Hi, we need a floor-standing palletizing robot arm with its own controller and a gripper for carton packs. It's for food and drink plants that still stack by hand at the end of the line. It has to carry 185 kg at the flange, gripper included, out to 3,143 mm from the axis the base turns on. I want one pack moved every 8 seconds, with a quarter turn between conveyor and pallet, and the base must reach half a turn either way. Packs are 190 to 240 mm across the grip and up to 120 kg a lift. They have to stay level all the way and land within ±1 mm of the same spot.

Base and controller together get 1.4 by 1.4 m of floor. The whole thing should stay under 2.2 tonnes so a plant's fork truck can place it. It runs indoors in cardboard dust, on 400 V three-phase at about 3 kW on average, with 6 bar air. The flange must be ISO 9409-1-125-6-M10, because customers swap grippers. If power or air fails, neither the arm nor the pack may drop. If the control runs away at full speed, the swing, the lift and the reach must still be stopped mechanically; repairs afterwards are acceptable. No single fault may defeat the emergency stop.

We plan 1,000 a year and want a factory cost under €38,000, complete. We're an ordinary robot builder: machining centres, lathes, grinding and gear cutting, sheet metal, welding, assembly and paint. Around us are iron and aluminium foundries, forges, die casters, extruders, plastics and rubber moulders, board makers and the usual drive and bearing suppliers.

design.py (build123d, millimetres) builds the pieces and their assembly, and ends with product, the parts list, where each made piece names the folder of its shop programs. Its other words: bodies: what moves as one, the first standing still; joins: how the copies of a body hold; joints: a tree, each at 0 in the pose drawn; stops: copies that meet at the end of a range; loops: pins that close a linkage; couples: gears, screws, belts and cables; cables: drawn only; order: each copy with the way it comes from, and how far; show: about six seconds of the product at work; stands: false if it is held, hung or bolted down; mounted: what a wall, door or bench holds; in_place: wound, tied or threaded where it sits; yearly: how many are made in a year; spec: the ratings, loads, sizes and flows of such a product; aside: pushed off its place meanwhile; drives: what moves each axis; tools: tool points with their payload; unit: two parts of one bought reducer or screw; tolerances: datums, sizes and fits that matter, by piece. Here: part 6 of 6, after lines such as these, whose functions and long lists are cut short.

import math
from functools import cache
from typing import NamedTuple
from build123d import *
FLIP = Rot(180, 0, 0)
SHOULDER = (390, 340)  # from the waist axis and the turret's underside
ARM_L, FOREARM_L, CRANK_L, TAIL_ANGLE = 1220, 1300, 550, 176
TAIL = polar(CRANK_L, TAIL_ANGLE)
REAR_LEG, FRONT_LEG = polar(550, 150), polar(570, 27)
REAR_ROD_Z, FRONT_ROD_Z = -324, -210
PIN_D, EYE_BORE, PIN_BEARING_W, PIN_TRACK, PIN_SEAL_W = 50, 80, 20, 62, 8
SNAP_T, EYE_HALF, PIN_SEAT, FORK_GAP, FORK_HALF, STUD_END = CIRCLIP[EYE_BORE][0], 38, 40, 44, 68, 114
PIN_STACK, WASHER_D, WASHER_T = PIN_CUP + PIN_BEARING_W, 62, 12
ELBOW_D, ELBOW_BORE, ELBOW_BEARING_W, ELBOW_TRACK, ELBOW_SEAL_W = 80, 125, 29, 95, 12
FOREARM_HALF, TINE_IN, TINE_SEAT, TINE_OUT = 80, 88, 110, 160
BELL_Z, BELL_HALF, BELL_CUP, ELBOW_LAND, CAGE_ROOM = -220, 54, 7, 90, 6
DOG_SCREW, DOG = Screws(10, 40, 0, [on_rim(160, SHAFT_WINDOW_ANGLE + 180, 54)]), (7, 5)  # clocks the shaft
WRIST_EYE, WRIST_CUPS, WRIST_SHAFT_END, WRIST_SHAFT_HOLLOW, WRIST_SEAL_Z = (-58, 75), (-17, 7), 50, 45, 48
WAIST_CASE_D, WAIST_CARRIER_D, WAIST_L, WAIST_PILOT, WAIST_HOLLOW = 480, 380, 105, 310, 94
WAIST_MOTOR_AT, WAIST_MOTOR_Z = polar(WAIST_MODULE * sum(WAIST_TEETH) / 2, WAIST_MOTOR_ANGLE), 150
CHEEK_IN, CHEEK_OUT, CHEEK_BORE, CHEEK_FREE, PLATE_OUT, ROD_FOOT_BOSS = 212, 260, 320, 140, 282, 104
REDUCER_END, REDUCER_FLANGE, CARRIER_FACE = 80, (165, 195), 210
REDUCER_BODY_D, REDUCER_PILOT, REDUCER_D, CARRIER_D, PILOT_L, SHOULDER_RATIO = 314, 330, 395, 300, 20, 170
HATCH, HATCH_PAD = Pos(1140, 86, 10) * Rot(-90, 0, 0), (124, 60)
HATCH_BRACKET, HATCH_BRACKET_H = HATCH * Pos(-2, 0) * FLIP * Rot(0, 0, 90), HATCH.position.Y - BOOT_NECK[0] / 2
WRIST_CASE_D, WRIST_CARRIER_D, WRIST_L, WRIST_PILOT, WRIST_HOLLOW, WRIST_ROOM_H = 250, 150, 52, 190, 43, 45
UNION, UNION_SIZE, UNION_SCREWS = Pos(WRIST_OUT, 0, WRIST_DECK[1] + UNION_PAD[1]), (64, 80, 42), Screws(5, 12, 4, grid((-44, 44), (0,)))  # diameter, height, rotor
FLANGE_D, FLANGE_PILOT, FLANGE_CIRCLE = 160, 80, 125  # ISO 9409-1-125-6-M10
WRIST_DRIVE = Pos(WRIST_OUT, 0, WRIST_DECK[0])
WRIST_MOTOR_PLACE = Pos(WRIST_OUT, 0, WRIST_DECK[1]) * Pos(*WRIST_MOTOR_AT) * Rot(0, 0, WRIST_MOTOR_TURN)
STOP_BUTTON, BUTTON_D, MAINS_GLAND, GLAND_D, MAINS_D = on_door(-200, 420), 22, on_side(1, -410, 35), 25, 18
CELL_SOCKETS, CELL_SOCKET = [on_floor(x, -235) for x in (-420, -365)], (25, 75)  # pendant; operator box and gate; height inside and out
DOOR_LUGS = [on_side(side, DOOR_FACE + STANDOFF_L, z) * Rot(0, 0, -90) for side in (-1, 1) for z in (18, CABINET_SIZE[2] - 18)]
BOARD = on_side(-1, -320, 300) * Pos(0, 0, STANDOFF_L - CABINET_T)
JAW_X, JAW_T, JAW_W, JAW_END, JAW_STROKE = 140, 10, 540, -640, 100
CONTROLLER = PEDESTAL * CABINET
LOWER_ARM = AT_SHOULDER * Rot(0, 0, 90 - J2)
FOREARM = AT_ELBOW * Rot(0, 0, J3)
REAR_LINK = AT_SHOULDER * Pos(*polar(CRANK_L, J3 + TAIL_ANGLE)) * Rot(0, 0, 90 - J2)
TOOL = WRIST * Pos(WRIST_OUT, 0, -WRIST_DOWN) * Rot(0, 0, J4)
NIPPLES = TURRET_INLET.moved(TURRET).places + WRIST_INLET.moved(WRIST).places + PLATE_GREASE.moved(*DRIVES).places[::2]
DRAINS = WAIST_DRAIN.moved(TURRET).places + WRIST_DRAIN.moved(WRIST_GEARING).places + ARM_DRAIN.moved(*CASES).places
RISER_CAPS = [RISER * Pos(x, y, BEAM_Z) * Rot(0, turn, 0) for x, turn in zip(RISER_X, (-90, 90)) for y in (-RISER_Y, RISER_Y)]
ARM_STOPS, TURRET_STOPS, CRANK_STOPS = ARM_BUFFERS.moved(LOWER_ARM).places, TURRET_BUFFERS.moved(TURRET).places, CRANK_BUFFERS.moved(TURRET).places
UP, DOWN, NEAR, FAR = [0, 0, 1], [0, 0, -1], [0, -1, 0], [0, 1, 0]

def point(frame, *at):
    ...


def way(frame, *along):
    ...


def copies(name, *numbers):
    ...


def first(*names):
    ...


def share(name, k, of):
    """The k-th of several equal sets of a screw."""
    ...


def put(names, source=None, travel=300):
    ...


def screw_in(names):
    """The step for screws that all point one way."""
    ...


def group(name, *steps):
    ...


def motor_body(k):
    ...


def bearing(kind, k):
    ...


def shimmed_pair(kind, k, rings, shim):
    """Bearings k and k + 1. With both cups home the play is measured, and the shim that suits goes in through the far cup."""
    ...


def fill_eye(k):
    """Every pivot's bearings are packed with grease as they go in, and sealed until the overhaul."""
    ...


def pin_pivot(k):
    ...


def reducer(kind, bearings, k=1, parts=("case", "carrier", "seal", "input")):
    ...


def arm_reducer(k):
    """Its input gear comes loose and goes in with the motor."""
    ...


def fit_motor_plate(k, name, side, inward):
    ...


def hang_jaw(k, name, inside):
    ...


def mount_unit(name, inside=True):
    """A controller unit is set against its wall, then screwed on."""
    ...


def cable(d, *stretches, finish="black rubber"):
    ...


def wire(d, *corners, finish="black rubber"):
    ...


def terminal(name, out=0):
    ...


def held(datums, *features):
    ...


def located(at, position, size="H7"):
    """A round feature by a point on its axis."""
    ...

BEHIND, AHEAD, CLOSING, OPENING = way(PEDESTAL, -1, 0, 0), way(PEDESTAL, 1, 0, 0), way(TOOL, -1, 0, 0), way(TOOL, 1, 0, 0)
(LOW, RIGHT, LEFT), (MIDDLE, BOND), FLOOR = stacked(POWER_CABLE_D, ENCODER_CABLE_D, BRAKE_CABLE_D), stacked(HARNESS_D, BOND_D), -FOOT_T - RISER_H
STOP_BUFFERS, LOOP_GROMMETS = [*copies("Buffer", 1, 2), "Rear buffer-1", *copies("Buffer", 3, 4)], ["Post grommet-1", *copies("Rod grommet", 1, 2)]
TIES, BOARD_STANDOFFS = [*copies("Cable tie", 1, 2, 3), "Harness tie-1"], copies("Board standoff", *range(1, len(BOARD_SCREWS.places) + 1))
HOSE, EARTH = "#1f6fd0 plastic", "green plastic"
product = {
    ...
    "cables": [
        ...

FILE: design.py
        cable(5, ("flange", TOOL, (-110, -45, -120), (-110, -124, -120), (55, -124, -120))),
        wire(12, (-800, 115, FLOOR + 6), (35, 115, FLOOR + 6), (35, 115, 35), finish=HOSE),
        wire(8, (35, 60, 80), (35, -110, 80), finish=HOSE),
        wire(MAINS_D, (-800, 410, FLOOR + MAINS_D / 2), (-410, 410, FLOOR + MAINS_D / 2), (-410, 410, 35), (-410, 165, 35), (-410, 165, 368)),
        *(wire(10, (x, y, z - CELL_SOCKET[1]), (x, y, FLOOR + 5), (-800, y + aside, FLOOR + 5)) for (x, y, z), aside in zip((place.position for place in CELL_SOCKETS), (-60, 60))),
        wire(4, (-440, 195, 368), (-440, 195, 6), (-440, 217, 6), finish=EARTH),
        wire(4, (-440, 140, 368), (-440, 140, 320), (-470, 180, 300), (-470, 212, 300), finish=EARTH),
        # 400 V and 200 V
        wire(12, (-367.5, 185, 400), (-195, 185, 400), (-195, 185, 217)),
        wire(16, (-205, 75, 217), (-205, 75, 285), (-345, 75, 285), (-345, 75, 77)),
        wire(16, (-352, 25, 45), (-352, -12.5, 45)),
        wire(16, (-352, -67.5, 60), (-352, -122.5, 60)),
        wire(16, (-345, -150, 97), (-345, -150, 285), (-152, -150, 285)),
        wire(6, (-340, 125, 45), (-340, 160, 45), (-340, 195, 100), (-340, 228, 100)),
        # 24 V to computer, fan, amplifier, robot socket and stop board; the door's leads have slack to lift it off
        wire(6, (-350, 260, 175), (-350, 260, 210)),
        wire(4, (-427, 228, 150), (-427, 47.5, 150)),
        wire(6, (-260, 270, 160), (-40, 270, 160), (-40, 270, 300), (-40, 210, 300)),
        wire(6, (-260, 255, 105), (-35, 255, 105), (-35, -131, 105)),
        wire(5, (-320, 228, 160), (-320, 150, 160), (-320, 150, 350), terminal("J1", 120), terminal("J1")),
        # Computer to amplifier, robot socket, pendant and cell
        wire(6, (-260, 218, 435), (-260, 120, 435), (-152, 120, 435)),
        wire(7, (-230, 238, 210), (-230, 238, 130), (-35, 238, 130), (-35, -131, 130)),
        wire(6, (-385, 218, 240), (-385, 100, 240), (-418, -229, 240), (-418, -229, 27)),
        wire(6, (-365, 218, 228), (-365, -229, 228), (-365, -229, 27)),
        # Robot socket to amplifier (three big motors, wrist motor, encoders, brakes), resistor, battery and pressure switch
        *(wire(d, (x, y, 149), (x, y, 230)) for d, x, y in ((20, -16, -196), (20, -16, -172), (20, -16, -148), (10, -40, -196), (12, -40, -172), (10, -40, -148))),
        wire(10, (50, 217, 200), (50, -110, 200)),
        wire(5, (35, -255, 305), (35, -255, 215)),
        wire(5, (35, 60, 150), (35, -110, 150)),
        # Stop board: door button, pendant, operator box, gate, contactors, brake enables, computer, transformer's cut-out and valve supply
        wire(4, (-429, -204, 416), (-402, -204, 416), (-402, -50, 416), *(Vector(terminal("J2", out)) - (4, 0) for out in (236, 0))),
        wire(4, (-429, -196, 424), (-394, -196, 424), (-394, -50, 424), *(Vector(terminal("J2", out)) + (4, 0) for out in (236, 0))),
        wire(6, (-424, -239, 27), (-424, -239, 150), terminal("J3", 47), terminal("J3")),
        wire(6, (-369, -239, 27), (-369, -239, 150), terminal("J4", 47), terminal("J4")),
        wire(5, (-361, -239, 27), (-361, -239, 120), terminal("J5", 47), terminal("J5")),
        wire(5, (-325, -40, 97), (-325, -40, 250), terminal("J6", 120), terminal("J6")),
        wire(5, (-322, -160, 97), (-322, -160, 230), terminal("J7", 70), terminal("J7")),
        wire(5, (-152, -190, 350), terminal("J8", 96), terminal("J8")),
        wire(5, (-294, 218, 350), terminal("J9")),
        wire(4, (-195, -120, 217), (-195, -120, 335), terminal("J10", 150), terminal("J10")),
        wire(4, (-35, -241, 149), (-35, -241, 250), terminal("J11", 45), terminal("J11")),
    ],
    # Each cable is drawn in as its way is built, before the caps, ties and covers that close it; the reducers are filled with grease last
    "order": [
        put(copies("Riser foot", 1, 2, 3, 4)), put(copies("Riser side beam", 1, 2), UP), put(copies("Riser cross beam", 1, 2), UP),
        put(copies("Riser cap", 1, 2), way(RISER_CAPS[0])), put(copies("Riser cap", 3, 4), way(RISER_CAPS[2])), put(first("Left riser seat", "Right riser seat"), UP),
        put("Pedestal-1", UP), screw_in("Foot screw"), put(copies("Foot dowel", 1, 2), UP, 70), put("Waist carrier dowel-1", UP, 30),
        put("Stop pin-1", UP), put("Stop block-1", UP), screw_in("Stop screw"),
        group("turret", put("Turret-1"), put("Waist case dowel-1", DOWN, 30)),
        group("waist", put(reducer("Waist", "Waist")), put("Drain plug-1", way(DRAINS[0]), 20),
              put("Waist O-ring-1", UP), put("Waist gear-1", UP), screw_in("Waist gear screw, thread lock"), put("Waist tube O-ring-1", DOWN),
              put("Waist tube-1", DOWN), screw_in("Waist tube screw"), put("@turret", UP), screw_in("Waist case screw"), put("Waist tube seal-1", UP, 60), put("Grease nipple-1", NEAR, 40), put(copies("Grease plug", 1, 2), UP, 40),
              put("Waist dog-1", DOWN), screw_in("Waist dog screw, thread lock"), put("Index plate-1", FAR), screw_in("Index screw, thread lock"),
              *(put(name, UP, 120) for name in (*copies("Cable bracket", 1, 2, 3, 4), *copies("Bracket screw, thread lock"), "Earth lock washer-2", "Earth lug-2")), screw_in(["Earth screw-1"]),
              *(put(name, way(place), 40) for name, place in zip(STOP_BUFFERS, TURRET_STOPS + CRANK_STOPS))),
        put("@waist", UP), screw_in("Waist carrier screw"),
        *fit_motor_plate(2, "Elbow", NEAR, FAR),
        group("crank", put("Crank-1"), put("Arm case dowel-2", NEAR, 30), put(arm_reducer(2), NEAR), screw_in(share("Arm case screw", 2, 2)), put("Carrier O-ring-2", NEAR),
              put("Drain plug-4", way(DRAINS[3]), 20)),
        {"put": ["@crank"], "path": [[0, 75, 0], [0, 0, 800]]}, screw_in(share("Arm carrier screw", 2, 2)),
        group("lower arm", put("Lower arm-1"), put("Arm case dowel-1", FAR, 30), put(arm_reducer(1), FAR), screw_in(share("Arm case screw", 1, 2)), put("Carrier O-ring-1", FAR),
              put("Drain plug-3", way(DRAINS[2]), 20), *(put(f"Arm buffer-{k}", way(place), 40) for k, place in enumerate(ARM_STOPS, 1))),
        # The arm passes with 6 mm to crank and cheek, and hangs in the hoist until its plate has come on from outside.
        {"put": ["@lower arm"], "path": [[0, -4, 0], [800, 0, 300]]}, *fit_motor_plate(1, "Shoulder", FAR, NEAR), screw_in(share("Arm carrier screw", 1, 2)),
        group("waist motor", put([*motor_body(1), "Axis motor rotor-1"]), put("Motor O-ring-1", DOWN), put("Waist pinion-1", DOWN), put("Pinion washer-1", DOWN), screw_in("Waist pinion screw, thread lock")),
        put("@waist motor", UP), screw_in(share("Axis motor screw", 1, 3)),
        *(step for k, name, side in ((2, "shoulder motor", 1), (3, "elbow motor", -1)) for step in (
            group(name, put([*motor_body(k), f"Axis motor rotor-{k}"]), put([f"Motor O-ring-{k}", f"Arm reducer input-{k - 1}"], [0, -side, 0]), screw_in([f"Draw screw, thread lock-{k - 1}"])),
            put(f"@{name}", [0, side, 0]), screw_in(share("Axis motor screw", k, 3)))),
        group("forearm", put("Forearm-1"), *shimmed_pair("Wrist", 1, (2, 1), 1), put("Wrist pivot seal-1", FAR), put("Wrist pivot seal-2", NEAR), put("Wrist spacer-1", FAR)),
        put("@forearm", way(LOWER_ARM, 1, 0, 0), 500),
        *(put(name, side) for k, side in ((1, NEAR), (2, FAR)) for name in (f"Tine seal-{k}", f"Tine spacer-{k}", bearing("Elbow", k))),
        put("Elbow seal-1", FAR), put("Bell crank spacer-1", FAR),
        group("bell crank", put("Bell crank-1"), *shimmed_pair("Elbow", 3, (2, 1), 1), put("Elbow seal-2", NEAR), put("Elbow seal-3", FAR)),
        put("@bell crank", FAR), put("Elbow shaft-1", FAR, 500), put("Elbow set screw, thread lock-1", way(FOREARM * DOG_SCREW.places[0]), 80), put("Elbow lock nut-1", NEAR),
        put("Elbow shaft seal-1", NEAR), put("Elbow cap-1", NEAR),
        group("rear rod", put("Rear rod-1"), *fill_eye(5), *fill_eye(6)), put("@rear rod", FAR), *pin_pivot(5), *pin_pivot(6),
        group("rear link", put("Rear link-1"), *fill_eye(1), *fill_eye(2)), put("@rear link", way(REAR_LINK, 0, 1, 0)), *pin_pivot(1), *pin_pivot(2),
        group("wrist motor", put(first("Wrist motor stator", "Wrist motor rotor", "Wrist motor brake", "Wrist motor encoder")), put("Motor O-ring-4", DOWN),
              put("Wrist pinion-1", DOWN), put("Pinion washer-2", DOWN), screw_in("Wrist pinion screw, thread lock")),
        group("wrist housing", put("Wrist housing-1"), put("Wrist case dowel-1", DOWN, 30)),
        group("tool flange", put("Tool flange-1"), put("Flange dowel-1", UP, 30)),
        group("wrist", put(reducer("Wrist", "Flange")), put("Drain plug-2", way(DRAINS[1]), 20), put("Tube dowel-1", DOWN, 30),
              put("Wrist O-ring-1", UP), put("Wrist gear-1", UP), screw_in("Wrist gear screw, thread lock"), put("Wrist tube O-ring-1", DOWN),
              put("Wrist tube-1", DOWN), put("@tool flange", DOWN), screw_in("Flange screw"), put("Tool dowel-1", DOWN), put("@wrist housing", UP), screw_in("Wrist case screw"), put("Wrist tube seal-1", UP),
              put("Earth lock washer-3", UP, 40), put("Earth lug-3", UP, 40), screw_in(["Earth screw-2"]), put("Grease nipple-2", way(NIPPLES[1]), 40), put(copies("Grease plug", 3, 4), UP),
              put(first("Rotary union stator", "Rotary union rotor"), UP, 100), screw_in("Union screw, thread lock"),
              put("Junction box-1", UP, 100), screw_in("Junction screw, thread lock"), put("@wrist motor", UP), screw_in("Wrist motor screw")),
        group("wrist shaft", put("Wrist shaft-1"), put("Wrist liner-1", NEAR), put("Wrist liner-2", FAR)),
        put("@wrist", [1, 0, 0]), put("@wrist shaft", NEAR), put("Wrist lock nut-1", FAR), put("Wrist cap-1", NEAR), put("Wrist cap-2", FAR),
        group("front rod", put("Front rod-1"), *fill_eye(3), *fill_eye(4)), put("@front rod", [1, 0, 0]), *pin_pivot(3), *pin_pivot(4), put("Pivot cap-7", NEAR, 30),
        *({"put": [name], "in_place": "tied"} for name in TIES),

        group("forearm cover", put("Forearm cover-1"), *(put(name, way(FOREARM * HATCH_BRACKET)) for name in first("Forearm bracket", "Harness boot")), {"put": ["Boot tie-1"], "in_place": "tied"}),
        put("@forearm cover", way(FOREARM * HATCH)), screw_in("Forearm cover screw, thread lock"),
        put("Turret cable cover-1", FAR, 60), screw_in("Turret cover screw, thread lock"),
        put("Corner cover-1", FAR, 60), screw_in("Corner cover screw, thread lock"), put("Rod cable cover-1", FAR), screw_in("Rod cover screw, thread lock"),
        *(step for k, name in enumerate(LOOP_GROMMETS, 1) for step in (group(f"loop cover {k}", put(f"Loop cover-{k}"), put(name, NEAR, 70)), put(f"@loop cover {k}", FAR))),
        screw_in("Loop cover screw, thread lock"),
        put("Harness guide-1", FAR), group("hood", put("Elbow hood-1"), put("Hood grommet-1", NEAR, 100)), put("@hood", FAR), screw_in("Hood screw, thread lock"),
        group("door", put("Cabinet door-1"), put("Earth stud-2", BEHIND, 20), *(put(name, AHEAD, 50) for name in ("Earth lock washer-4", "Earth lug-4", "Earth nut-2", "Door gasket-1")),
              put(first("Stop button", "Breaker handle"), BEHIND), put(copies("Panel nut", 1, 2), AHEAD), put(first("Fan", "Outlet filter"), BEHIND), screw_in("Fan screw")),
        group("controller", put("Cabinet shell-1"), put("Cabinet roof-1", UP, 600), put(copies("Cabinet bracket", 1, 2), DOWN),
              *(step for k, lug in enumerate(DOOR_LUGS, 1) for step in (
                  group(f"lug {k}", put(f"Door lug-{k}"), put(f"Door standoff-{k}", AHEAD, 40)), put(f"@lug {k}", way(CONTROLLER * lug), 20))),
              put(BOARD_STANDOFFS, way(CONTROLLER * BOARD * FLIP), 30), put("Mains gland-1", way(CONTROLLER * MAINS_GLAND * FLIP), 30), put("Gland nut-1", way(CONTROLLER * MAINS_GLAND), 30),
              put(copies("Cell socket", 1, 2), DOWN, 40), put(copies("Gland nut", 2, 3), UP, 40),
              put("Earth stud-1", DOWN, 20), *(put(name, UP, 20) for name in first("Earth lock washer", "Earth lug", "Earth nut")),
              *(step for name in first("Discharge resistor", "Battery box", "Air unit", "Robot socket") for step in mount_unit(name, False)),
              *(step for name in (*first("Servo amplifier", "Transformer", "Fuse block"), *copies("Contactor", 1, 2), *first("Main computer", "Power supply", "Breaker")) for step in mount_unit(name)),
              put("Stop board-1", way(CONTROLLER * BOARD), 40), screw_in("Board screw"), put("@door", BEHIND), screw_in("Door screw")),
        put("@controller", BEHIND, 800), screw_in("Ledge screw"),
        group("moving jaw", put("Jaw carriage-1"), *hang_jaw(2, "Moving jaw-1", CLOSING)),
        group("fixed jaw", put("Clamp plate-1"), *hang_jaw(1, "Fixed jaw-1", OPENING)),
        put("Clamp adapter-1", DOWN), put(copies("Tool screw"), DOWN, 170),
        put("@fixed jaw", DOWN), screw_in("Clamp screw"), put(copies("Clamp dowel", 1, 2), DOWN, 40),
        put("Terminal box-1", CLOSING), put("Solenoid valve-1", OPENING), screw_in("Terminal box screw"), screw_in("Valve screw"),
        *(put([f"Guide rail-{k}", *copies("Guide block", 2 * k - 1, 2 * k)], DOWN) for k in (1, 2)), screw_in(copies("Rail screw", 1, 2, 6, 7)),
        *({**screw_in(copies("Rail screw", *numbers)), "aside": {block: [shift * v for v in CLOSING] for block in copies("Guide block", 1, 2, 3, 4)}}
          for numbers, shift in (((3, 8), 45), ((4, 5, 9, 10), JAW_STROKE))),
        *(step for k, side, fitting in ((1, -1, "Hose tee"), (2, 1, "Hose connector")) for step in (
            group(f"cylinder {k}", put([f"Cylinder barrel-{k}", f"Cylinder rod-{k}"]), put(f"Rod coupling-{k}", OPENING, 30), put(copies(fitting, 1, 2), way(TOOL, 0, -side, 0), 12)),
            put(f"@cylinder {k}", OPENING))),
        screw_in("Cylinder screw"), put("@moving jaw", OPENING), screw_in("Block screw"), screw_in("Piston screw, thread lock"),
    ],
    "show": [
        {"move": {"clamp": 70}, "seconds": 0.5},
        {"move": {"shoulder": -18, "elbow": 34}, "seconds": 0.9},
        {"move": {"waist": 100, "flange": -90, "shoulder": 10, "elbow": 40}, "seconds": 1.4},
        {"move": {"shoulder": 32, "elbow": 12}, "seconds": 0.9},
        {"move": {"clamp": 0}, "seconds": 0.5},
        {"move": {"shoulder": 0, "elbow": 36}, "seconds": 0.8},
        {"move": {"waist": 0, "flange": 0, "shoulder": 0, "elbow": 0}, "seconds": 1.4},
    ],
    "tolerances": {
        **{name: held([(0, FLANGE_D / 2 - 5, 0), (FLANGE_PILOT / 2, 0, 3)], {"at": [FLANGE_PILOT / 2, 0, 3], "size": pilot}, located((FLANGE_CIRCLE / 2, 0, z), 0.04))
           for name, pilot, z in (("Tool flange", "H7", 5), ("Clamp adapter", "h7", -5))},
        "Turret": held([(0, WAIST_PILOT / 2 + 30, 0), (0, WAIST_PILOT / 2, 4)], *(located((SHOULDER[0], side * (CHEEK_IN + 20), SHOULDER[1]), 0.05) for side in (-1, 1)),
                       located((*WAIST_MOTOR_AT, WAIST_MOTOR_Z - 4), 0.1), {"at": [0, WAIST_PILOT / 2, 4], "size": "H7"}),
        "Wrist housing": held([point(WRIST_DRIVE, 0, WRIST_PILOT / 2 + 10, 0), point(WRIST_DRIVE, 0, WRIST_PILOT / 2, 4)], located(point(WRIST_MOTOR_PLACE, 0, 0, -4), 0.05),
                              located(point(UNION, 0, 0, -6), 0.05), {"at": point(WRIST_DRIVE, 0, WRIST_PILOT / 2, 4), "size": "H7"}),
        "Lower arm": held([(0, REDUCER_PILOT / 2 + 5, -REDUCER_FLANGE[0]), (0, REDUCER_PILOT / 2, 10 - REDUCER_FLANGE[0])],
                          *(located((ARM_L, 0, side * (TINE_SEAT + 15)), 0.05, "H6") for side in (-1, 1))),
        "Crank": held([(0, REDUCER_PILOT / 2 + 5, REDUCER_FLANGE[0]), (0, REDUCER_PILOT / 2, REDUCER_FLANGE[0] - 10)], located((CRANK_L, 0, PIN_SEAT + 15), 0.1)),
        "Forearm": held([(0, ELBOW_D / 2 + 8, -FOREARM_HALF), (0, ELBOW_D / 2, 10 - FOREARM_HALF)], located((FOREARM_L, 0, WRIST_CUPS[1] + 10), 0.2), located((*TAIL, PIN_SEAT + 15), 0.2)),
        "Bell crank": held([(0, ELBOW_BORE / 2 + 8, BELL_Z + BELL_HALF), (0, ELBOW_BORE / 2, BELL_Z + 20)],
                           located((*FRONT_LEG, FRONT_ROD_Z + PIN_SEAT + 15), 0.1), located((*REAR_LEG, REAR_ROD_Z + PIN_SEAT + 15), 0.1)),
        **{name: held([(0, EYE_BORE / 2 + 8, -EYE_HALF), (0, EYE_BORE / 2, PIN_STACK)], located((length, 0, PIN_STACK), 0.2))
           for name, length in (("Rear link", ARM_L), ("Rear rod", ARM_L), ("Front rod", FOREARM_L))},
        "together": [["Pedestal", "Left riser seat"], ["Pedestal", "Right riser seat"], ["Clamp adapter", "Clamp plate"]]},
    "stands": False,
    "mounted": copies("Riser foot", 1, 2, 3, 4),  # shimmed level and held by eight M20 floor anchors, which are undrawn
    # 1,600 kg for robot, pedestal and controller; riser and clamp are estimated at 220 kg together.
    "spec": {"grams": 1820000, "volts": 400, "watts": 3000},
}
